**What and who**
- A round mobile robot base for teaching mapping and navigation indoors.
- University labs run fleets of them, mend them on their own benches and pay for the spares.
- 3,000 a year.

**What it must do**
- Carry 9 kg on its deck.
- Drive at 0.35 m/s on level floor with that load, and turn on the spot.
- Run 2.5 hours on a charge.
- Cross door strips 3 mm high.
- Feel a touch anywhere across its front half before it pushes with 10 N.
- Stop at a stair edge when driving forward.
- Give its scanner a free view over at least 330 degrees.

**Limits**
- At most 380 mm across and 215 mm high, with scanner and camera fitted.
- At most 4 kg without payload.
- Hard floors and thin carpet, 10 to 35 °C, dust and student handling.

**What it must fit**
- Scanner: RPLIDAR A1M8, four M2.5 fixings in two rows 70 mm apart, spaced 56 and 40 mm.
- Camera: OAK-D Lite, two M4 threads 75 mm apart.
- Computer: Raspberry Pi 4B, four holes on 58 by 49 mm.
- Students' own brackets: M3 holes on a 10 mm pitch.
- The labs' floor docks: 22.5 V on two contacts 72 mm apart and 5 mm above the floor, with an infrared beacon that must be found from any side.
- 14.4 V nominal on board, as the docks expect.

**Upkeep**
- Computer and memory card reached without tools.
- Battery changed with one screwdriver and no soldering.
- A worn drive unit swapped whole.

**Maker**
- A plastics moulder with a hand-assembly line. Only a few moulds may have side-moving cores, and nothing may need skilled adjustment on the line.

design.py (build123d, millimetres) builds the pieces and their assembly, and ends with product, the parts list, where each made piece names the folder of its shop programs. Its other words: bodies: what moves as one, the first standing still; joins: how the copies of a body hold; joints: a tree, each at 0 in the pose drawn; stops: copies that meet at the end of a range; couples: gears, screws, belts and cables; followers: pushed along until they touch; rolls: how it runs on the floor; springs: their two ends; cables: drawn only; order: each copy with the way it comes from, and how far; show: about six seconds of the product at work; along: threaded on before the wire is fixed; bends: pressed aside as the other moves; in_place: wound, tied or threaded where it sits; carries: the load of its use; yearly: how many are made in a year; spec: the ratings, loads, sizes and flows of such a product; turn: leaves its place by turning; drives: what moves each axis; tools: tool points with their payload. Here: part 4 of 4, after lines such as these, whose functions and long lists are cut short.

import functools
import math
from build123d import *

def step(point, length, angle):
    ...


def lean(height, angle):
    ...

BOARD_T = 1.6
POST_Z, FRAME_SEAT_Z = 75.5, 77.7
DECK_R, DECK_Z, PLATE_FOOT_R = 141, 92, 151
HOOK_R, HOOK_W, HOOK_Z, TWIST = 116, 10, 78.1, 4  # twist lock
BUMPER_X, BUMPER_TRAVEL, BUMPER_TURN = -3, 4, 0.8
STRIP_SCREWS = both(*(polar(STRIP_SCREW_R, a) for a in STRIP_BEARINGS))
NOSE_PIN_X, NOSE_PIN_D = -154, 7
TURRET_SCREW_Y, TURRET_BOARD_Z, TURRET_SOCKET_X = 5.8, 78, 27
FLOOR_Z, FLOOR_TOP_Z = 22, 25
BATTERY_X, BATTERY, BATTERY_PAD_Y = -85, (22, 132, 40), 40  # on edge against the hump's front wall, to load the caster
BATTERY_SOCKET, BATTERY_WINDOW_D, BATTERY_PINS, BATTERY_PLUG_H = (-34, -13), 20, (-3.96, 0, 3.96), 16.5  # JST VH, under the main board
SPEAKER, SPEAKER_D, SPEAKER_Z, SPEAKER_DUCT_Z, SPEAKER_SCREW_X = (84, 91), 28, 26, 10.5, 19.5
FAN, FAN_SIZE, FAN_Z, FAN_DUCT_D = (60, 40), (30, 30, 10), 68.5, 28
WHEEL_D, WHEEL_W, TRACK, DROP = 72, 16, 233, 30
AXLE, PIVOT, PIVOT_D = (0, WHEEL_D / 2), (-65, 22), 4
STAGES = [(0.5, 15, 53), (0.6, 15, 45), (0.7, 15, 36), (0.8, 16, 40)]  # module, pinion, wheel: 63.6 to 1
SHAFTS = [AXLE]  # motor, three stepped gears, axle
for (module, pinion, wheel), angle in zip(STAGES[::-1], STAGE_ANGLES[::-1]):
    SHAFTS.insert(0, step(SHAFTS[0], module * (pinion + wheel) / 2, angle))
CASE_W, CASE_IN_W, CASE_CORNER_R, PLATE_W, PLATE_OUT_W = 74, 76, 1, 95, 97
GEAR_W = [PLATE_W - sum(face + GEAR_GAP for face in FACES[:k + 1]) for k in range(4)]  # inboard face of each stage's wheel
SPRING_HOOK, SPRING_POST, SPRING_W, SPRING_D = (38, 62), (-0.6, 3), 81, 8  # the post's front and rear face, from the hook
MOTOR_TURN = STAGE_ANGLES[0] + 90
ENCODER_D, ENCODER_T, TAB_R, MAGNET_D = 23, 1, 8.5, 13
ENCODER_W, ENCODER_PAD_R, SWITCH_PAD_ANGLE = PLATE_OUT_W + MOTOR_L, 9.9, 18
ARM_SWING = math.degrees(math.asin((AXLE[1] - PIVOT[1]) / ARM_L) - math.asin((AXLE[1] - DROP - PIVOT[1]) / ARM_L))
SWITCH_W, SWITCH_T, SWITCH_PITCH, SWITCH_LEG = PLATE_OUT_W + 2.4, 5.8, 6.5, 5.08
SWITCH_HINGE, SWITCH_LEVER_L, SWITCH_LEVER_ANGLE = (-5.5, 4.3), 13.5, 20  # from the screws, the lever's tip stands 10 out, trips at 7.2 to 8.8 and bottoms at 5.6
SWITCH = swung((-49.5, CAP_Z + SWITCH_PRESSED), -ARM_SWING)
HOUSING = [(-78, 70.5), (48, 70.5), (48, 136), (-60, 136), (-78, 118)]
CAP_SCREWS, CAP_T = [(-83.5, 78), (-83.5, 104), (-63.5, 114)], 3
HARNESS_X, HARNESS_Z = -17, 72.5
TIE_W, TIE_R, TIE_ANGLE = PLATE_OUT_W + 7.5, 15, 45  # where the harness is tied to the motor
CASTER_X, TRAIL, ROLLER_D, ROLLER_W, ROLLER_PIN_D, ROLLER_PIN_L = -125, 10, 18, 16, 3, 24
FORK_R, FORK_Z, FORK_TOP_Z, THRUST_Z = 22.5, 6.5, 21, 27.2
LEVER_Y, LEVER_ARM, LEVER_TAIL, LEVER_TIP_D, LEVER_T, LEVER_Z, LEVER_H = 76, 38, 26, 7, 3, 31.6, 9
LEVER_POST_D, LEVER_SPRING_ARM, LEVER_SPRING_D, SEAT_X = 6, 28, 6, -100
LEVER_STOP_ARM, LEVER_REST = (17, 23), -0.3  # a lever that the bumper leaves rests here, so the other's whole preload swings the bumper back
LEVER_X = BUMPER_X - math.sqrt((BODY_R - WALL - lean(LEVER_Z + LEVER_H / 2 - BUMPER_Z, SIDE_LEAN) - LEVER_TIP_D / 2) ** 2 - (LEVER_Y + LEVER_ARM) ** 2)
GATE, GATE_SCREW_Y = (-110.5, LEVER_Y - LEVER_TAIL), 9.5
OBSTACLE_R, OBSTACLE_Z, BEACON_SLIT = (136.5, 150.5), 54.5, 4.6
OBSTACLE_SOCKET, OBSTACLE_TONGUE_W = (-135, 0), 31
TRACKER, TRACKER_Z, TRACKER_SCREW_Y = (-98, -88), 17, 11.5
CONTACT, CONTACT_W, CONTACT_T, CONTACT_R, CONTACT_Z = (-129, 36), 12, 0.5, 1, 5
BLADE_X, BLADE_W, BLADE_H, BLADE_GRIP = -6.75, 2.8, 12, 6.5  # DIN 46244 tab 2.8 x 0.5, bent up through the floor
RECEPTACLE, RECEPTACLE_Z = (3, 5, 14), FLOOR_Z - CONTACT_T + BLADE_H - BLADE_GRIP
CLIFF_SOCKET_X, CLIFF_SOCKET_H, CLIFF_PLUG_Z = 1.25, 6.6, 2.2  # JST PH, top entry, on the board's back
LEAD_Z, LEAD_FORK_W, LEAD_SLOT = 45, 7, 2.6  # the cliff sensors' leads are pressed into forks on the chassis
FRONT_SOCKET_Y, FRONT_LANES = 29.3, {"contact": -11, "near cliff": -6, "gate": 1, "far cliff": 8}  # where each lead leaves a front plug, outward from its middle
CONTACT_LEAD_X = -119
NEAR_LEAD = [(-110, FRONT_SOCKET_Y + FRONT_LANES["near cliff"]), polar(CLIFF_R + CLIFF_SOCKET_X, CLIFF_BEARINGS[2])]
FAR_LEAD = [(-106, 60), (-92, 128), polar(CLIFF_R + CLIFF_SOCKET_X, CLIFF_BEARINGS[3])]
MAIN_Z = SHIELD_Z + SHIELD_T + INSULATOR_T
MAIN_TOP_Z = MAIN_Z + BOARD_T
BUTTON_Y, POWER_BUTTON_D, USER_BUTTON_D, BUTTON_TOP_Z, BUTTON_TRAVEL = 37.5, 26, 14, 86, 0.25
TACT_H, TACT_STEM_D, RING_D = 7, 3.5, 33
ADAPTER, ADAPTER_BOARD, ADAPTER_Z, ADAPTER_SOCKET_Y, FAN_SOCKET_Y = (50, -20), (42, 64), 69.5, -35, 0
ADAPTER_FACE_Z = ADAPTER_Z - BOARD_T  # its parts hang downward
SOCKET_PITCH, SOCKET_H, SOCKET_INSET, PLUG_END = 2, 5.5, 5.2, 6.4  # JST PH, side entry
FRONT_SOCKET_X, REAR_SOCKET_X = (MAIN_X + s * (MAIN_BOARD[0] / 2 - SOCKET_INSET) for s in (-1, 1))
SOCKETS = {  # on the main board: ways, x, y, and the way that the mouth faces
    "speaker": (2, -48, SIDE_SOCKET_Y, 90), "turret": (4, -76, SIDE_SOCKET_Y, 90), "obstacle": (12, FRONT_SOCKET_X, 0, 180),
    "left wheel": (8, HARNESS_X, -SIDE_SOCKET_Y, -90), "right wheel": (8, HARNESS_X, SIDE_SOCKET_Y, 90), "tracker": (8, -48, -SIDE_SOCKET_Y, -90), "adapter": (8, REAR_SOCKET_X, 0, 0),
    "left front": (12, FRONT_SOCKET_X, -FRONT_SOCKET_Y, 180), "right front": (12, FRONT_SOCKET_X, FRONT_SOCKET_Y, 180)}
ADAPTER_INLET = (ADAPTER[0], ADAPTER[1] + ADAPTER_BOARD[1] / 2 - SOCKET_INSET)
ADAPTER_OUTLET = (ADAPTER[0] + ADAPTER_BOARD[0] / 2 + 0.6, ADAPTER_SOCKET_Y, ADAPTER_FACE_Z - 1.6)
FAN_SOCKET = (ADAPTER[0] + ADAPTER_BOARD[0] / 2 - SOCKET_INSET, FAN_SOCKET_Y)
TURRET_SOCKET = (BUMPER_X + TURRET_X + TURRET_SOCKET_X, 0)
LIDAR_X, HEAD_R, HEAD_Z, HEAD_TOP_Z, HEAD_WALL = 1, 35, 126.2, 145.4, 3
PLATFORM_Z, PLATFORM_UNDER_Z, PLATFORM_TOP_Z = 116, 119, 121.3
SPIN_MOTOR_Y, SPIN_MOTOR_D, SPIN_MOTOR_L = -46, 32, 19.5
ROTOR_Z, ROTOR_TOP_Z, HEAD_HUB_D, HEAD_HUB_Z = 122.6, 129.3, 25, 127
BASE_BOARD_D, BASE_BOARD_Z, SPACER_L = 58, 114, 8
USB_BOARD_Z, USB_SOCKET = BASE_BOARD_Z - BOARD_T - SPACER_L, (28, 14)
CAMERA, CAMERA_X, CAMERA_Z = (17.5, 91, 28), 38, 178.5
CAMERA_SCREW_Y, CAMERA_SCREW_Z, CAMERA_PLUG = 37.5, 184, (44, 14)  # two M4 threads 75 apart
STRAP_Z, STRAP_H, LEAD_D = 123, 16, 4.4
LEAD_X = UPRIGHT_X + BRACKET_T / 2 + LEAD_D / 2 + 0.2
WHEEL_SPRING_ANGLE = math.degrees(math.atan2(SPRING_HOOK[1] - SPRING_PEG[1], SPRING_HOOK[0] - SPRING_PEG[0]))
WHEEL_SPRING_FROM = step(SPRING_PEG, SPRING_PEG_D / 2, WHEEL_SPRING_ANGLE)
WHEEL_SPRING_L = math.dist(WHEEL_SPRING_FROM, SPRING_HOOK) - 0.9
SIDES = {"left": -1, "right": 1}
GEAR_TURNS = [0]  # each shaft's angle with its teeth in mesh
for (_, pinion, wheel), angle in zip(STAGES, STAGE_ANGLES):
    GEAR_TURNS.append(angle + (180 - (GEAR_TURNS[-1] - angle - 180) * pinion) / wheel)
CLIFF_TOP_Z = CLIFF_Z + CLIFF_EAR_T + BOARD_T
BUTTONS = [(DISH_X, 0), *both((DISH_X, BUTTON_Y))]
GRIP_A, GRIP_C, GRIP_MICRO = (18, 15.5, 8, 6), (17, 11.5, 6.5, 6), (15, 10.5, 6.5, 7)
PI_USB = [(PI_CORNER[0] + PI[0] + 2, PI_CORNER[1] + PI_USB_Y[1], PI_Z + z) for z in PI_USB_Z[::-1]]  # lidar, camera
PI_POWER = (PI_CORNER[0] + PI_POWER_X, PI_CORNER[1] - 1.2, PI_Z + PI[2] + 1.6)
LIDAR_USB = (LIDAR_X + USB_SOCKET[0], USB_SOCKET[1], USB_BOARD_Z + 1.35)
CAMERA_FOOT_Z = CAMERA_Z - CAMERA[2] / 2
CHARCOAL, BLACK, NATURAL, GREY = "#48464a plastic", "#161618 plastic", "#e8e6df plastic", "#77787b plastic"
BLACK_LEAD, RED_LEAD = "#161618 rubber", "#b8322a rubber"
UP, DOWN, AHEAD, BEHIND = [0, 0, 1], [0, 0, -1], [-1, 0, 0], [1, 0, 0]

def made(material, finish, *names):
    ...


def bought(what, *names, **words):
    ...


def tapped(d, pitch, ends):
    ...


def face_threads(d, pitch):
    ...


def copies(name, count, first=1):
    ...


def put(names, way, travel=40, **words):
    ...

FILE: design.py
def lead(d, corners, radius=None, finish=BLACK_LEAD, start="frame", end="frame", held=1, beside=(0, 0, 0)):
    """A cable along, or beside, straight runs with rounded corners; its first point and its last few may be held by other bodies."""
    points, aside = [Vector(c) for c in corners], Vector(beside)
    runs = [b - a for a, b in zip(points, points[1:])]
    through = [(points[0] + aside, runs[0])]
    for k, (before, after) in enumerate(zip(runs, runs[1:])):
        turn, hinge = before.get_angle(after), Axis((0, 0, 0), before.cross(after))
        reach = min(lean(radius or 3.8 * d, turn / 2), before.length * (0.5 if k else 1), after.length * (0.5 if k < len(runs) - 2 else 1))
        into, out, corner = before.normalized(), after.normalized(), points[k + 1]
        crown = corner + (out - into).normalized() * lean(reach, turn / 4)
        through += [(at + aside.rotate(hinge, share * turn), way) for at, way, share in ((corner - into * reach, into, 0), (crown, into + out, 0.5), (corner + out * reach, out, 1))]
        aside = aside.rotate(hinge, turn)
    through.append((points[-1] + aside, runs[-1]))
    through = [p for p, following in zip(through, through[1:]) if (p[0] - following[0]).length > 0.3] + through[-1:]
    bodies = [start] + [start if start == end else "frame"] * (len(through) - 1 - held) + [end] * held
    return {"d": d, "finish": finish, "through": [[body, list(at), list(way.normalized())] for body, (at, way) in zip(bodies, through)]}


def ribbon(d, corners, across=(0, 0, 1), **words):
    aside = (Vector(corners[1]) - Vector(corners[0])).cross(Vector(across)).normalized() * 0.52 * d
    return [lead(d, corners, finish=finish, beside=aside * way, **words) for finish, way in ((RED_LEAD, 1), (BLACK_LEAD, -1))]


def plug_end(name, across=0, out=0):
    """A point on, or out in front of, the back of a main board plug."""
    _, x, y, way = SOCKETS[name]
    return (*step(step((x, y), PLUG_END + out, way), across, way + 90), MAIN_TOP_Z + SOCKET_H / 2)


def wheel_module(name, side):
    """Bodies, joins, joints, couples, leads and order of assembly of one wheel module."""
    k, word, outward, inward = 1 + (side > 0), name.capitalize(), [0, side, 0], [0, -side, 0]
    own = lambda piece, count=1: copies(piece, count, (k - 1) * count + 1)
    one = lambda piece: f"{piece}-{k}"
    at = lambda point, w: [point[0], side * w, point[1]]
    plate, case, housing, cap = (f"{word} {piece}-1" for piece in ("motor plate", "gear case", "wheel housing", "pivot cap"))
    inner, outer = own("Axle bearing inner ring", 2), own("Axle bearing outer ring", 2)
    train = [f"{name} {part}" for part in ("rotor", "first gear", "second gear", "third gear", "wheel")]
    gears = [one(piece) for piece in ("Motor pinion", "First gear", "Second gear", "Third gear", "Output gear")]
    arm, drop, feeler = f"{name} arm", f"{name} suspension", f"{name} drop switch"
    clip_x, clip_z = step((0, 0), -7.5, GEAR_TURNS[4] - 90 * side)
    hinge = step(step(SWITCH, SWITCH_HINGE[0], ARM_SWING), SWITCH_HINGE[1], ARM_SWING - 90)
    wire_w, mouth = ENCODER_W + ENCODER_T + 0.75, plug_end(f"{name} wheel")
    tied, slack_w, round_motor = step(SHAFTS[0], TIE_R, TIE_ANGLE), PLATE_OUT_W + 3, lambda radius, angle: step(SHAFTS[0], radius, angle)
    terminals = [(step(step(SWITCH, 5, 90 + ARM_SWING), way * SWITCH_LEG, ARM_SWING), MOTOR_TURN + 90 + way * SWITCH_PAD_ANGLE) for way in (-1, 1)]
    return {
        "bodies": {arm: [plate, case, *map(one, ("Wheel motor", "Wheel motor cap", "Encoder board", "Drop switch", "Cable tie")), *own("Case screw", 3), *own("Motor screw", 2), *own("Switch screw", 2),
                         *own("Gear pin", 3), *outer],
                   train[0]: [*map(one, ("Wheel motor shaft", "Motor pinion", "Encoder magnet"))], **{body: [gear] for body, gear in zip(train[1:4], gears[1:])},
                   train[4]: [*map(one, ("Axle", "Output gear", "Axle clip", "Wheel hub", "Tyre", "Wheel washer", "Wheel screw")), *inner], feeler: own("Drop switch lever")},
        "joins": [*([copy, plate, "glue"] for copy in outer), [one("Encoder board"), one("Wheel motor cap"), "solder"], [one("Motor pinion"), one("Wheel motor shaft"), "press"],
                  [one("Encoder magnet"), one("Wheel motor shaft"), "glue"], [one("Tyre"), one("Wheel hub"), "overmould"], [one("Axle clip"), one("Axle"), "snap"], [one("Cable tie"), one("Wheel motor"), "tie"],
                  [one("Output gear"), one("Axle"), "press"], [one("Wheel hub"), one("Axle"), "press"]],
        "joints": [{"name": drop, "type": "hinge", "on": "frame", "moves": arm, "at": at(PIVOT, PLATE_W), "axis": [0, 1, 0], "range": [0, ARM_SWING], "lifted": True},
                   *({"name": body, "type": "hinge", "on": arm, "moves": body, "at": at(shaft, w), "axis": [0, -1, 0]} for body, shaft, w in zip(train, SHAFTS, (PLATE_OUT_W, *GEAR_W[:3], TRACK / 2))),
                   {"name": feeler, "type": "hinge", "on": arm, "moves": feeler, "at": at(hinge, SWITCH_W + SWITCH_T / 2), "axis": [0, -1, 0], "range": [0, SWITCH_LEVER_ANGLE - 1]}],
        "stops": [{"joint": drop, "at": 0, "between": [plate, housing]}, {"joint": drop, "at": ARM_SWING, "between": [plate, cap]}],
        "couples": [{"follows": train[n], "drive": train[n + 1], "ratio": -STAGES[n][2] / STAGES[n][1], "between": gears[n:n + 2]} for n in (3, 2, 1, 0)],
        "followers": [{"joint": feeler, "between": [one("Drop switch lever"), cap], "toward": -1}],
        "springs": [{"copy": one("Wheel spring"), "from": [arm, at(WHEEL_SPRING_FROM, SPRING_W)], "to": ["frame", at(step(WHEEL_SPRING_FROM, WHEEL_SPRING_L, WHEEL_SPRING_ANGLE), SPRING_W)]}],
        "drives": [{"joint": train[4], "by": [one("Wheel motor"), one("Wheel motor shaft")], "rated": 0.2, "peak": 0.6, "speed": 558}],
        "cables": [*ribbon(1.3, [mouth, plug_end(f"{name} wheel", 0, 6), at((HARNESS_X, HARNESS_Z), HOUSING[0][1] - 2), at((HARNESS_X, HARNESS_Z), slack_w),
                                 at(tied, slack_w), at(tied, wire_w), at(round_motor(ENCODER_PAD_R, 95), wire_w)], [1, 0, 0], end=arm, held=5),
                   *(lead(1, [at(leg, SWITCH_W + SWITCH_T / 2), at(round_motor(19, angle), SWITCH_W + SWITCH_T / 2), at(round_motor(19, angle), wire_w - 0.2), at(round_motor(ENCODER_PAD_R, angle), wire_w - 0.2)], start=arm, end=arm)
                     for leg, angle in terminals)],
        "order": [
            {"group": f"{name} tyre", "steps": [{"put": own("Wheel hub")}, {"put": own("Tyre"), "in_place": "poured"}]},  # injection moulded over the hub
            {"group": arm, "steps": [
                {"put": [plate]}, put(own("Gear pin", 3), inward, 30), put([inner[0], outer[0]], inward, 25), put([inner[1], outer[1]], outward, 25),
                put([one("Wheel motor"), one("Wheel motor cap"), one("Wheel motor shaft")], outward), put(own("Motor screw", 2), inward, 25), put(gears[0], inward, 25),
                put(one("Encoder board"), outward, 20), put(one("Encoder magnet"), outward, 20), put([one("Drop switch"), one("Drop switch lever")], outward), put(own("Switch screw", 2), outward),
                {"put": own("Cable tie"), "in_place": "tied"}, put(one("Axle"), outward, 65), *(put(gear, inward, 25) for gear in gears[1:]), {"put": own("Axle clip"), "path": [[clip_x, 0, clip_z], [0, -side * 15, 0]]},
                put(case, inward, 30), put(own("Case screw", 3), outward, 50), put(one("Pivot pin"), inward, 45), put(f"@{name} tyre", outward, 30), put(one("Wheel washer"), outward, 15),
                put(one("Wheel screw"), outward, 25), put(one("Wheel spring"), inward, 30)]},  # its closed eye is threaded over the peg while the arm lies open
            # Once the arm is in and hangs on its stop, a spring puller draws the spring's open hook 35 mm back onto its post, through the housing's inboard window
            {"group": f"{name} module", "steps": [{"put": [housing]}, put(f"@{arm}", DOWN, 80), put(cap, DOWN, 30), put(own("Cap screw", len(CAP_SCREWS)), DOWN, 30)]}]}


def front_harness(side):
    """From one front plug, which has a way for every core, to the charging contact, the near cliff sensor, the light gate and the far cliff sensor of its side."""
    leaving = lambda lane, ahead: [(x, side * (FRONT_SOCKET_Y + FRONT_LANES[lane]), PLUG_Z) for x in (FRONT_SOCKET_X - PLUG_END, ahead)]
    laid = lambda corners: [(x, side * y, z) for (x, y), z in [*((corner, LEAD_Z) for corner in corners), (corners[-1], CLIFF_TOP_Z + CLIFF_PLUG_Z + PLUG_END)]]
    contact, blade, gate = leaving("contact", CONTACT_LEAD_X), (CONTACT[0] + BLADE_X, side * CONTACT[1]), (GATE[0], side * (GATE[1] - 4.4))
    return [lead(1.4, [*contact, (*contact[1][:2], LEAD_Z + 2), (*blade, LEAD_Z + 2), (*blade, RECEPTACLE_Z + RECEPTACLE[2])], finish=RED_LEAD if side < 0 else BLACK_LEAD),
            *ribbon(1.2, leaving("near cliff", NEAR_LEAD[0][0]) + laid(NEAR_LEAD)),
            *ribbon(1.2, [*leaving("gate", GATE[0]), (*gate, PLUG_Z), (*gate, FLOOR_TOP_Z + 10.5)]),
            *ribbon(1.2, leaving("far cliff", FAR_LEAD[0][0]) + laid(FAR_LEAD))]


MODULES = [wheel_module(name, side) for name, side in SIDES.items()]


def of_modules(word):
    return [entry for module in MODULES for entry in module[word]]


PLUG_Z, TURRET_PLUG_Z, ADAPTER_PLUG_Z = MAIN_TOP_Z + SOCKET_H / 2, TURRET_BOARD_Z + SOCKET_H / 2, ADAPTER_FACE_Z - SOCKET_H / 2
OBSTACLE_PLUG_Z = OBSTACLE_Z + BOARD_T + SOCKET_H / 2
PAYLOAD_X = -40  # between the wheels and the caster
HARNESS_PLUGS = {"Two-way": 2, "Four-way": 4, "Eight-way": 8, "Twelve-way": 12}
ON_MAIN = [(f"{name} socket-{k + 1}", f"{name} plug-{k + 1}", way) for name, ways in HARNESS_PLUGS.items() for k, way in enumerate(s[3] for s in SOCKETS.values() if s[0] == ways)]
OFF_MAIN = [("Eight-way socket-5", "Eight-way plug-5", "Adapter board-1"), ("Two-way socket-2", "Two-way plug-2", "Adapter board-1"), ("Four-way socket-2", "Four-way plug-2", "Turret board-1"),
            ("Twelve-way socket-4", "Twelve-way plug-4", "Obstacle board-1"), *zip(*(copies(f"Cliff {piece}", 4) for piece in ("socket", "plug", "board")))]
WHEEL_PLUGS = copies("Eight-way plug", 2)
KEYS = {"power key": "Power button-1", "left key": "User button-1", "right key": "User button-2"}
WHEEL_MOTOR = "brushed DC motor 370 with knurled front shaft and plain rear shaft, 14.4 V, 8500 rpm, 1.2 A stalled"
DROP_SWITCH = "snap-action switch 13 mm with hinge lever, 1 A"
LIDAR = "RPLIDAR A1M8 laser scanner with its DC motor and belt, 360 degrees, 12 m, class 1, 5 V 2 W"
LIDAR_PARTS = {  # material, finish and grams: 170 in all
    "Lidar platform": ("ABS", BLACK, 30), "Lidar base board": ("FR4", BLACK, 14), "Lidar rotor": ("ABS", BLACK, 43), "Lidar cap": ("ABS", BLACK, 18), "Range finder": ("aluminium", BLACK, 18),
    "Lidar motor": ("steel", "zinc steel", 41), "Lidar motor cap": ("PA6", "#3b3226 plastic", 3), "Lidar motor shaft": ("steel", "steel", 1), "Lidar pulley": ("pom", BLACK, 1), "Lidar belt": ("rubber", BLACK_LEAD, 1)}


def plugged(plugs):
    """The steps that push these plugs into the main board's sockets."""
    return [{"put": [plug], "path": [[*step((0, 0), 5.5, way), 0], [0, 0, 20]]} for _, plug, way in ON_MAIN if plug in plugs]


product = {
    "name": "Round mobile research robot base",
    "yearly": 3000,
    "pieces": {
        **made("PC-ABS", CHARCOAL, "Top frame", "Faceplate", "Bumper", "Drawer", "Bottom cover", "Bumper strip"),
        **made("PC-ABS", "#1f1f21 plastic", "Chassis", "Left wheel housing", "Right wheel housing", "Sensor carrier", "Speaker holder"),
        **made("ABS", BLACK, "Cliff housing"),
        **made("ABS", GREY, "Power button", "User button"),
        **made("PC", "#08080a plastic", "Window", "Turret", "Cliff lens"),  # dyed to pass infrared only
        **made("PC", "clear", "Light ring"),
        **made("PA6-GF30", BLACK, "Left motor plate", "Right motor plate", "Left gear case", "Right gear case"),
        **made("acetal (POM)", BLACK, "Left pivot cap", "Right pivot cap"),  # unfilled, to spring under the dropping arm
        **made("acetal (POM)", NATURAL, "Second gear", "Output gear", "Caster roller"),
        **made("acetal (POM)", BLACK, "Bumper lever"),  # its flag must stop infrared
        **made("PA6", NATURAL, "First gear", "Third gear"),
        **made("PA6", BLACK, "Wheel hub", "Caster fork"),
        **made("TPU", "#1d1d1f rubber", "Tyre"),
        **made("brass C360", "brass", "Motor pinion"),
        **made("stainless steel 303", "stainless steel", "Axle", "Caster stem"),
        **made("aluminium 6061-T6", "#161618 paint", "Lidar post"),
        **made("structural steel S355", "#232325 paint", "Camera bracket"),
        **made("galvanised steel DX51D", "zinc steel", "Centre plate", "Shield"),
        **made("brass C260", "nickel", "Charging contact"),
        **made("spring steel", "steel", "Wheel spring", "Lever spring"),
        **made("PET", "clear", "Insulator"),
        **{name: {"folder": "foam_pad", "material": "foam", "finish": "#2b2a2c foam"} for name in ("Foam pad", "Battery pad")},
        **made("FR4", "green", "Main board", "Adapter board", "Obstacle board", "Turret board", "Encoder board"),
        **made("FR4", "black", "Cliff board"),

        **bought("TAPPING 2.9x9.5", "Frame screw", "Cover screw", "Lever screw", "Board screw"),
        **bought("TAPPING 2.9x16", "Housing screw", "Carrier screw", "Fan screw"),
        **bought("TAPPING 2.2x6.5", "Turret screw", "Centre plate screw", "Tracker screw", "Contact screw", "Speaker screw", "Adapter screw", "Computer screw"),
        **bought("TAPPING 2.2x9.5", "Strip screw", "Case screw", "Cap screw", "Gate screw", "Cliff screw"),
        **bought("TAPPING 2.2x16", "Spacer screw", finish="blackened steel"),
        **bought("TAPPING 2x10", "Switch screw"),
        # The wheel, motor, post and camera screws are the kind with a thread-locking patch
        **bought("ISO7045 M3x6", "Wheel screw"),
        **bought("ISO7045 M3x5", "Motor screw"),
        **bought("ISO7045 M2.5x8", "Post screw", finish="blackened steel"),
        **bought("ISO7380 M3x10", "Bracket screw", finish="blackened steel"),
        **bought("ISO4762 M4x8", "Camera screw", finish="blackened steel"),
        **bought("ISO10511 M3", "Bracket nut"),
        **bought("ISO7089 M3", "Lever washer", "Wheel washer"),
        **bought("ISO2338 3x24", "Gear pin"),
        **bought("knurled pin 3 x 24, one end knurled", "Roller pin", material="steel", finish="steel", grams=1.3),
        **bought("ISO2338 4x40", "Pivot pin"),
        **bought("DIN6799 4", "Axle clip", "Stem clip", flexible=True),
        **bought("self-lubricating plastic flanged bush 5 x 7 x 5, flange 11 x 1", "Caster bush", material="pom", finish=GREY, grams=0.2),
        **bought("BEARING 686", "Axle bearing inner ring", "Axle bearing outer ring"),
        **bought("nylon spacer sleeve 2.4 x 4.5 x 8", "Spacer", material="PA6", finish=BLACK, grams=0.1),
        **bought(WHEEL_MOTOR, "Wheel motor", material="steel", finish="zinc steel", grams=48, threads=face_threads(3, 0.5)),
        **bought(WHEEL_MOTOR, "Wheel motor cap", material="PA6", finish=BLACK, grams=3),
        **bought(WHEEL_MOTOR, "Wheel motor shaft", material="steel", finish="steel", grams=1),
        **{name: {"bought": LIDAR, "material": material, "finish": finish, "grams": grams} for name, (material, finish, grams) in LIDAR_PARTS.items()},
        **bought("four-pole bonded ferrite encoder disc 13 x 1.5, bore 2", "Encoder magnet", material="ferrite", finish=BLACK, grams=0.7),
        **bought(DROP_SWITCH, "Drop switch", material="pbt", finish=BLACK, grams=0.5),
        **bought(DROP_SWITCH, "Drop switch lever", material="stainless steel", finish="stainless steel", grams=0.1),

        **bought("tactile switch 6 x 6 x 7, surface mount, 1.6 N", "Key switch", material="PA6", finish=BLACK, grams=0.25),
        **bought("tactile switch 6 x 6 x 7, surface mount, 1.6 N", "Key switch stem", material="pom", finish=GREY, grams=0.06),
        **bought("slotted optical sensor with leads, 5 mm slot, 3.3 V", "Light gate", material="PC", finish=BLACK, grams=1.2),
        **bought("optical floor tracking module with lens, 3.3 V", "Floor tracker", material="PC", finish=BLACK, grams=3),
        **bought("loudspeaker 28 mm with leads, 8 ohm, 0.5 W", "Speaker", material="steel", finish="zinc steel", grams=5.5),
        **bought("lithium-ion battery pack 14.4 V 50 Wh, four 18650 cells of 3.5 Ah, with protection circuit and thermistor", "Battery", material="PVC", finish="#2f6fb5 plastic", grams=230),
        **bought("Raspberry Pi 4B single-board computer, 4 GB, 5 V 3 A", "Computer", material="FR4", finish="#1f7a3d plastic", grams=46),
        **bought("microSD card, 32 GB", "Memory card", material="ABS", finish=BLACK, grams=0.25),
        **bought("aluminium heat sink 14 x 14 x 10 with thermal adhesive tape", "Heat sink", material="aluminium", finish="aluminium", grams=2.5),
        **bought("axial fan 30 x 30 x 10 with leads, 5 V 0.6 W", "Fan", material="pbt", finish=BLACK, grams=7),
        **bought("serial-to-USB adapter module, 5 V", "Lidar USB board", material="FR4", finish=BLACK, grams=4),
        **bought("OAK-D Lite depth camera, USB-C, 5 V 5 W", "Camera", material="aluminium", finish="#3a3a3d paint", grams=56,
                 threads=tapped(4, 0.7, (((CAMERA[0], y, CAMERA_SCREW_Z - CAMERA_Z), (CAMERA[0] - 6.5, y, CAMERA_SCREW_Z - CAMERA_Z)) for y in (-CAMERA_SCREW_Y, CAMERA_SCREW_Y)))),
        **bought("OAK-D Lite depth camera, USB-C, 5 V 5 W", "Camera glass", material="glass", finish="#b4b0ad paint", grams=5),
        **bought("hook-and-loop cable strap 16 mm", "Strap", material="fabric", finish="#161618 fabric", grams=1.5, flexible=True),
        **bought("cable tie 2.5 x 160, nylon, 80 N", "Cable tie", material="PA6", finish=BLACK, grams=0.3, flexible=True),
        **bought("JST VH top-entry header, 3 ways, 10 A", "Battery socket", material="PA6", finish=NATURAL, grams=1),
        **bought("JST VH crimp housing with latch, 3 ways, 10 A", "Battery plug", material="PA6", finish=NATURAL, grams=1.2),
        **bought("JST PH top-entry header, 4 ways, 2 A", "Cliff socket", material="PA6", finish=NATURAL, grams=0.6),
        **bought("JST PH crimp housing, 4 ways, 2 A", "Cliff plug", material="PA6", finish=NATURAL, grams=0.24),
        **bought("insulated crimp receptacle for a 2.8 x 0.5 tab, 6 A", "Contact receptacle", material="PA6", finish=NATURAL, grams=0.4),
        **bought("USB-C receptacle, surface mount, 3 A", "USB-C socket", material="steel", finish="nickel", grams=0.8),
        **bought("USB-A plug moulded on its cable", "USB-A plug", material="PVC", finish=BLACK, grams=7),
        **bought("USB-C plug moulded on its cable, 3 A", "USB-C plug", material="PVC", finish=BLACK, grams=4),
        **bought("angled USB-C plug moulded on its cable, 3 A", "Camera plug", material="PVC", finish=BLACK, grams=4),
        **bought("micro USB plug moulded on its cable", "Micro USB plug", material="PVC", finish=BLACK, grams=3),
        **{f"{name} socket": {"bought": f"JST PH side-entry header, {ways} ways, 2 A", "material": "PA6", "finish": NATURAL, "grams": 0.1 * ways + 0.2} for name, ways in HARNESS_PLUGS.items()},
        **{f"{name} plug": {"bought": f"JST PH crimp housing, {ways} ways, 2 A", "material": "PA6", "finish": NATURAL, "grams": 0.06 * ways} for name, ways in HARNESS_PLUGS.items()}},
    "bodies": {
        "frame": ["Chassis-1"],
        **{name: parts for module in MODULES for name, parts in module["bodies"].items()},
        "caster": ["Caster fork-1", "Caster stem-1", "Stem clip-1", "Roller pin-1"],
        "roller": ["Caster roller-1"],
        "bumper": ["Bumper-1", "Window-1", "Bumper strip-1", "Turret-1", "Turret board-1", "Four-way socket-2", "Four-way plug-2", *copies("Turret screw", 2), *copies("Strip screw", len(STRIP_SCREWS))],
        "left lever": ["Bumper lever-1"],
        "right lever": ["Bumper lever-2"],
        "lidar head": ["Lidar rotor-1", "Range finder-1", "Lidar cap-1"],
        "lidar motor rotor": ["Lidar motor shaft-1", "Lidar pulley-1"],
        **{key: [button, f"Key switch stem-{k + 1}"] for k, (key, button) in enumerate(KEYS.items())}},
    "joins": [
        *of_modules("joins"),
        ["Faceplate-1", "Top frame-1", "snap"],  # a bayonet of four hooks round a spigot, kept turned by a detent and undone by hand
        ["Drawer-1", "Bottom cover-1", "snap"],  # a ramped detent of 30 N; a pull slides the drawer right out on its rails, and the loops in its leads follow
        ["Window-1", "Bumper-1", "glue"], ["Light ring-1", "Top frame-1", "glue"], ["Heat sink-1", "Computer-1", "glue"],
        *([lens, f"Cliff housing-{k // 2 + 1}", "glue"] for k, lens in enumerate(copies("Cliff lens", 8))),
        *([foam, "Chassis-1", "glue"] for foam in copies("Foam pad", 2) + copies("Battery pad", 2)),
        ["Caster stem-1", "Caster fork-1", "press"], ["Roller pin-1", "Caster fork-1", "press"], ["Stem clip-1", "Caster stem-1", "snap"], *([bush, "Chassis-1", "press"] for bush in copies("Caster bush", 2)),
        *([copy, "Main board-1", "solder"] for copy in ["Battery socket-1", *copies("Key switch", 3), *(socket for socket, _, _ in ON_MAIN)]),
        *([socket, board, "solder"] for socket, _, board in OFF_MAIN), ["USB-C socket-1", "Adapter board-1", "solder"], ["Battery plug-1", "Battery socket-1", "snap"],
        *([button, f"Key switch stem-{k + 1}", "rests"] for k, button in enumerate(KEYS.values())),
        # Plugs hold by the spring of their contacts and are pulled out by hand
        *([plug, socket, "press"] for socket, plug, _ in ON_MAIN + OFF_MAIN), ["USB-C plug-1", "USB-C socket-1", "press"],
        *([f"Contact receptacle-{k}", f"Charging contact-{k}", "press"] for k in (1, 2)),
        *([plug, "Computer-1", "press"] for plug in ("USB-C plug-2", *copies("USB-A plug", 2), "Memory card-1")),
        ["Micro USB plug-1", "Lidar USB board-1", "press"], ["Camera plug-1", "Camera-1", "press"], ["Strap-1", "Camera bracket-1", "tie"]],
    "joints": [
        *of_modules("joints"),
        {"name": "caster swivel", "type": "hinge", "on": "frame", "moves": "caster", "at": [CASTER_X, 0, THRUST_Z], "axis": UP},
        {"name": "caster roller", "type": "hinge", "on": "caster", "moves": "roller", "at": [CASTER_X + TRAIL, 0, ROLLER_D / 2], "axis": [0, -1, 0]},
        {"name": "lidar", "type": "hinge", "on": "frame", "moves": "lidar head", "at": [LIDAR_X, 0, ROTOR_Z], "axis": DOWN},
        {"name": "lidar motor", "type": "hinge", "on": "frame", "moves": "lidar motor rotor", "at": [LIDAR_X, SPIN_MOTOR_Y, PLATFORM_UNDER_Z], "axis": DOWN},
        {"name": "bumper", "type": "turn-slide", "on": "frame", "moves": "bumper", "at": [BUMPER_X + NOSE_PIN_X, 0, FLOOR_TOP_Z], "axis": BEHIND, "about": UP,
         "range": {"slide": [0, BUMPER_TRAVEL], "turn": [-BUMPER_TURN, BUMPER_TURN]}},
        *({"name": f"{name} lever", "type": "hinge", "on": "frame", "moves": f"{name} lever", "at": [LEVER_X, side * LEVER_Y, LEVER_Z], "axis": [0, 0, -side], "range": [LEVER_REST, 8]} for name, side in SIDES.items()),
        *({"name": key, "type": "slide", "on": "frame", "moves": key, "at": [*place, MAIN_TOP_Z + TACT_H], "axis": DOWN, "range": [0, BUTTON_TRAVEL]} for key, place in zip(KEYS, BUTTONS))],
    "stops": [*of_modules("stops"), {"joint": "bumper.slide", "at": 0, "between": ["Bumper strip-1", "Centre plate-1"]},
              {"joint": "bumper.slide", "at": BUMPER_TRAVEL, "between": ["Bumper-1", "Chassis-1"]},
              *({"joint": f"{name} lever", "at": LEVER_REST, "between": [f"Bumper lever-{k + 1}", "Chassis-1"]} for k, name in enumerate(SIDES))],
    "couples": [*of_modules("couples"), {"follows": "lidar motor", "drive": "lidar", "between": ["Lidar pulley-1", "Lidar rotor-1"], "belt": "Lidar belt-1"}],
    "followers": [*of_modules("followers"), *({"joint": f"{name} lever", "between": [f"Bumper lever-{k + 1}", "Bumper-1"], "toward": -1} for k, name in enumerate(SIDES))],
    "springs": [*of_modules("springs"),
                *({"copy": f"Lever spring-{k + 1}", "from": [f"{name} lever", [LEVER_X + LEVER_T / 2, side * (LEVER_Y + LEVER_SPRING_ARM), LEVER_Z]], "to": ["frame", [SEAT_X, side * (LEVER_Y + LEVER_SPRING_ARM), LEVER_Z]]}
                  for k, (name, side) in enumerate(SIDES.items()))],
    "bends": [[foam, "Bumper-1"] for foam in copies("Foam pad", 2)],
    # Nothing carries the tail: the centre of mass lies 9 mm ahead of the axle, and the payload belongs between axle and caster.
    # The caster stays down up to 1.5 m/s2 (the controller keeps starts under 0.9), or with 270 g in the middle of the drawer; more there needs a load ahead of the axle.
    # On a slope of over 9 degrees, nose up, the robot rocks back 2 degrees and rests on its belly
    "rolls": {"along": AHEAD, "wheels": [["left wheel", "Tyre-1"], ["right wheel", "Tyre-2"], ["caster roller", "Caster roller-1"]]},
    "drives": [*of_modules("drives"), {"joint": "lidar", "by": ["Lidar motor-1", "Lidar motor shaft-1"], "rated": 0.006, "peak": 0.025, "speed": 3600}],
    "tools": [{"on": "Faceplate-1", "at": [PAYLOAD_X, 0, DECK_Z], "payload_kg": 9}],
    # Rails: VBAT 14.4 V from the pack's 10 A plug, through a 4 A fuse and a 10 mR shunt that an INA226 reads.
    #   The dock's 22.5 V comes through the two contacts and the front plugs to an LT3652HV, which needs no controller: 1.3 A up to 16.6 V, 0.2 A into a flat pack,
    #   and only between 0 and 40 C at the pack's thermistor.
    #   VSYS is VBAT behind the main switch, a P-FET that an LTC2954 latches: the power key or docking turns it on; the controller, or 3 s on the key, turns it off (35 uA).
    #   From VSYS: the wheel drivers; 5 V for the light ring, the speaker and a regulator, whose 3.3 V 0.6 A feeds the controller and all sensors;
    #   and the adapter board's 5 V 3 A for the fan (0.12 A) and, over USB-C, the computer, whose USB ports feed the camera (0.7 A) and the lidar (0.4 A).
    # Wheel motors: one DRV8871 each, limited to 0.9 A, through the wheel plug, which also brings back the two Hall signals and the drop switch.
    # The lidar drives its own motor, and sends each range with its bearing.
    # Left and right front plugs, 12 ways without a splice: two cliff sensors (pulsed, and read lit and dark; 4 ways and a plug each), a bumper gate (3) and a contact (1).
    # Obstacle sensors with the forward docking receiver, the turret's receiver, floor tracker and speaker: a plug each.
    # There is no brake. The power key, a dropped wheel or a broken switch lead cuts both drivers through logic gates; a cliff or a stall does so through the controller.
    "cables": [
        *of_modules("cables"),
        *(cable for side in SIDES.values() for cable in front_harness(side)),
        *ribbon(1.8, [(BATTERY_X + BATTERY[0] / 2, 55, 18), (BATTERY_SOCKET[0], 55, 18), (*BATTERY_SOCKET, 18), (*BATTERY_SOCKET, MAIN_Z - BATTERY_PLUG_H)]),
        *ribbon(1.3, [plug_end("obstacle"), plug_end("obstacle", 0, 8), (OBSTACLE_SOCKET[0] + PLUG_END + 8, 0, OBSTACLE_PLUG_Z), (OBSTACLE_SOCKET[0] + PLUG_END, 0, OBSTACLE_PLUG_Z)]),
        *ribbon(1.2, [plug_end("turret"), plug_end("turret", 0, 14), (TURRET_SOCKET[0], plug_end("turret", 0, 14)[1], PLUG_Z), (TURRET_SOCKET[0], 48, 75),
                      (TURRET_SOCKET[0], 20, TURRET_PLUG_Z), (TURRET_SOCKET[0], PLUG_END, TURRET_PLUG_Z)], end="bumper", held=3),
        *ribbon(1.3, [plug_end("tracker"), plug_end("tracker", 0, 13.3), (TRACKER[0] + 6, plug_end("tracker", 0, 13.3)[1], PLUG_Z), (TRACKER[0] + 6, TRACKER[1], PLUG_Z), (TRACKER[0] + 6, TRACKER[1], TRACKER_Z)]),
        *ribbon(1.2, [plug_end("speaker"), plug_end("speaker", 0, 8), (-32, 62, POST_Z + 1), (-5, 62, POST_Z + 1), (14, 69, POST_Z + 1), (58, 69, POST_Z + 1), (SPEAKER[0], SPEAKER[1] - 9, POST_Z + 1), (SPEAKER[0], SPEAKER[1] - 9, SPEAKER_Z + 3.2)]),
        *ribbon(1.3, [plug_end("adapter"), plug_end("adapter", 0, 5), (*plug_end("adapter", 0, 5)[:2], 52), (ADAPTER[0], 22, 52), (ADAPTER[0], 22, ADAPTER_PLUG_Z), (ADAPTER[0], ADAPTER_INLET[1] + PLUG_END, ADAPTER_PLUG_Z)]),
        *ribbon(1, [(FAN[0] + FAN_SIZE[0] / 2, FAN[1] - 7, ADAPTER_PLUG_Z), (90, FAN[1] - 7, ADAPTER_PLUG_Z), (90, FAN_SOCKET_Y, ADAPTER_PLUG_Z), (FAN_SOCKET[0] + PLUG_END, FAN_SOCKET_Y, ADAPTER_PLUG_Z)]),
        # The computer's three leads lie in loops, long enough for the drawer to come right out
        lead(3.5, [(ADAPTER_OUTLET[0] + GRIP_C[0] + GRIP_C[3], *ADAPTER_OUTLET[1:]), (125, *ADAPTER_OUTLET[1:]), (125, -57, PI_POWER[2]), (PI_POWER[0], -57, PI_POWER[2]), (PI_POWER[0], PI_POWER[1] - GRIP_C[0] - GRIP_C[3], PI_POWER[2])]),
        lead(3.5, [(LIDAR_USB[0] + GRIP_MICRO[0] + GRIP_MICRO[3], *LIDAR_USB[1:]), (62, 14, LIDAR_USB[2]), (82, 15, 107.5), (110, 14, 102.5), (125, 7, 89), (129, 8, 56), (129, -24, 54), (84, -24, 54), (84, 58, 52),
                   (153, 58, 49), (157, *PI_USB[0][1:]), (PI_USB[0][0] + GRIP_A[0] + GRIP_A[3], *PI_USB[0][1:])], 20),
        lead(LEAD_D, [(CAMERA_PLUG[0], CAMERA_PLUG[1] - 14, CAMERA_FOOT_Z - 7), (CAMERA_PLUG[0], -15, CAMERA_FOOT_Z - 7), (78, -14, 162.5), (LEAD_X, 0, 153), (LEAD_X, 0, 118), (105, -4, 105), (122, -4, 93),
                      (122, -6, 46), (66, -10, 42), (66, -44, 40), (152, -44, 36), (158, *PI_USB[1][1:]), (PI_USB[1][0] + GRIP_A[0] + GRIP_A[3], *PI_USB[1][1:])], 16),
        lead(3, [(LIDAR_X - 7, 8.5, USB_BOARD_Z + 1.7), (-27, 8.5, USB_BOARD_Z + 1.7), (-20, -25, 100.5), (-11, -54, 96), (3, -66, 94.3), (22, -55, 94), (31, -42, 95), (28, -27, 96.5), (16, -12, 99), (16, -12, BASE_BOARD_Z - BOARD_T)], 12),
        *(lead(1, [(LIDAR_X + x, SPIN_MOTOR_Y + 0.75, 98.2), (LIDAR_X + x, -22, 98.2), (LIDAR_X + x, -22, BASE_BOARD_Z - BOARD_T)]) for x in (-TAB_R, TAB_R))],
    "order": [
        *of_modules("order"),
        {"group": "caster", "steps": [{"put": ["Caster fork-1"]}, put("Caster stem-1", UP, 30), put("Caster roller-1", DOWN, 25), put("Roller pin-1", [0, 1, 0])]},
        {"group": "main board", "steps": [{"put": ["Main board-1"]}, put([socket for socket, _, _ in ON_MAIN], UP, 15), put("Battery socket-1", DOWN, 15),
                                          *(put([f"Key switch-{k}", f"Key switch stem-{k}"], UP, 15) for k in (1, 2, 3))]},
        {"group": "adapter", "steps": [{"put": ["Adapter board-1"]}, put(["Eight-way socket-5", "Two-way socket-2", "USB-C socket-1"], DOWN, 15)]},
        {"group": "turret board", "steps": [{"put": ["Turret board-1"]}, put("Four-way socket-2", UP, 15)]},
        {"group": "obstacle board", "steps": [{"put": ["Obstacle board-1"]}, put("Twelve-way socket-4", UP, 15)]},
        *({"group": f"cliff board {k}", "steps": [{"put": [f"Cliff board-{k}"]}, put(f"Cliff socket-{k}", UP, 15)]} for k in (1, 2, 3, 4)),
        {"group": "top frame", "steps": [{"put": ["Top frame-1"]}, put("Light ring-1", DOWN, 70)]},
        {"group": "bumper", "steps": [{"put": ["Bumper-1"]}, put("Window-1", AHEAD, 150), put("Turret-1", UP, 20), put("@turret board", DOWN, 70), put(copies("Turret screw", 2), DOWN, 65)]},
        {"group": "drawer", "steps": [{"put": ["Drawer-1"]}, put("Computer-1", UP, 55), put(copies("Computer screw", 4), UP, 55), put("Heat sink-1", UP, 45), put("Memory card-1", AHEAD, 20),
                                      {"put": ["USB-C plug-2"], "path": [[0, -8, 0], [0, 0, 55]]}, {"put": copies("USB-A plug", 2), "path": [[11, 0, 0], [0, 0, 55]]}]},
        {"group": "lidar", "steps": [{"put": [f"{name}-1" for name in LIDAR_PARTS]}, put(copies("Spacer", 2), DOWN, 20), put("Lidar USB board-1", DOWN, 20), put(copies("Spacer screw", 2), DOWN)]},
        {"group": "faceplate", "steps": [
            {"put": ["Faceplate-1"]}, put(copies("Lidar post", 4), UP, 20), put(copies("Post screw", 4), DOWN, 25), put("@lidar", UP), put(copies("Post screw", 4, 5), UP, 45),
            put("Camera bracket-1", UP, 60), put(copies("Bracket screw", 3), UP, 20), put(copies("Bracket nut", 3), DOWN, 20)]},
        {"put": ["Chassis-1"]},
        put("Caster bush-1", DOWN, 20), put("Caster bush-2", UP, 35), put("@caster", DOWN, 45), {"put": ["Stem clip-1"], "path": [[-9, 0, 0], [0, 0, 40]]},
        put(copies("Cliff housing", 4), UP, 60), put(copies("Cliff lens", 8), UP, 60), *(put(f"@cliff board {k}", UP, 60) for k in (1, 2, 3, 4)), put(copies("Cliff screw", 8), UP, 60),
        put(["Centre plate-1", "Speaker-1", *copies("Light gate", 2)], UP, 60), put("Speaker holder-1", UP, 60),
        put(copies("Centre plate screw", 2) + copies("Gate screw", 4) + copies("Speaker screw", 2), UP, 60),
        put(copies("Bumper lever", 2), UP, 60), put(copies("Lever washer", 2), UP, 60), put(copies("Lever screw", 2), UP, 60), put(copies("Lever spring", 2), UP, 60), put(copies("Foam pad", 2), AHEAD),
        put(["Floor tracker-1", *copies("Charging contact", 2)], DOWN, 25), put(copies("Tracker screw", 2) + copies("Contact screw", 2), DOWN, 30),
        put(copies("Cliff plug", 4) + copies("Contact receptacle", 2), UP, 50),
        put("Sensor carrier-1", UP), put("@obstacle board", UP), put(copies("Carrier screw", 4), UP, 45), {"put": ["Twelve-way plug-4"], "path": [[5.5, 0, 0], [0, 0, 30]]},
        put("Shield-1", UP, 25), put("Insulator-1", UP, 25), put("@main board", UP, 25), put(copies("Board screw", 6), UP, 30),
        *plugged([plug for _, plug, _ in ON_MAIN if plug not in WHEEL_PLUGS]),
        put("@adapter", DOWN, 75), put(copies("Adapter screw", 4), DOWN, 75), {"put": ["Eight-way plug-5"], "path": [[0, 6, 0], [0, 0, -70]]}, {"put": ["USB-C plug-1"], "path": [[8, 0, 0], [0, 0, -70]]},
        put("Fan-1", DOWN, 75), put(copies("Fan screw", 2), DOWN, 75), {"put": ["Two-way plug-2"], "path": [[6, 0, 0], [0, 0, -70]]},
        put("@left module", DOWN, 80), put("@right module", DOWN, 80), put(copies("Housing screw", 6), DOWN), *plugged(WHEEL_PLUGS),
        put(list(KEYS.values()), UP, 20), put("@top frame", UP, 70), put(copies("Frame screw", 8), UP, 25),
        put("@bumper", AHEAD, 180), put("Bumper strip-1", DOWN, 30), put(copies("Strip screw", len(STRIP_SCREWS)), DOWN, 35), {"put": ["Four-way plug-2"], "path": [[0, 5.5, 0], [0, 0, 20]]},
        put(copies("Battery pad", 2), DOWN), put("Battery-1", DOWN), put("Battery plug-1", DOWN, 65), put("Bottom cover-1", DOWN), put(copies("Cover screw", 4), DOWN, 30), put("@drawer", BEHIND, 150),
        put("@faceplate", UP, 20, turn={"at": [0, 0, DECK_Z], "axis": UP, "angle": TWIST}),
        put(["Camera-1", "Camera glass-1"], AHEAD, 30), put(copies("Camera screw", 2), BEHIND, 50), {"put": ["Camera plug-1"], "path": [[0, 0, -7], [0, 60, 0]]},
        put("Micro USB plug-1", BEHIND, 20), {"put": ["Strap-1"], "in_place": "wound"}],
    "show": [{"move": {"power key": BUTTON_TRAVEL}, "seconds": 0.2}, {"move": {"power key": 0, "lidar": 720}, "seconds": 0.8, "steady": True},
             {"move": {"roll": 300, "lidar": 2160}, "seconds": 2, "steady": True},
             {"move": {"bumper.slide": BUMPER_TRAVEL, "roll": 304, "lidar": 2340}, "seconds": 0.3}, {"move": {"bumper.slide": 0, "lidar": 2520}, "seconds": 0.3},
             {"move": {"caster swivel": 180, "roll": 270, "lidar": 3000}, "seconds": 0.7}, {"move": {"roll": 0, "lidar": 4320}, "seconds": 1.8, "steady": True}],
    "carries": [{"on": ["Faceplate-1"], "newtons": 88, "at": [PAYLOAD_X, 0, DECK_Z]}],
    "spec": {"size": [342, 339, 192], "grams": 3300, "volts": 14.4, "run_hours": 2.5},
}
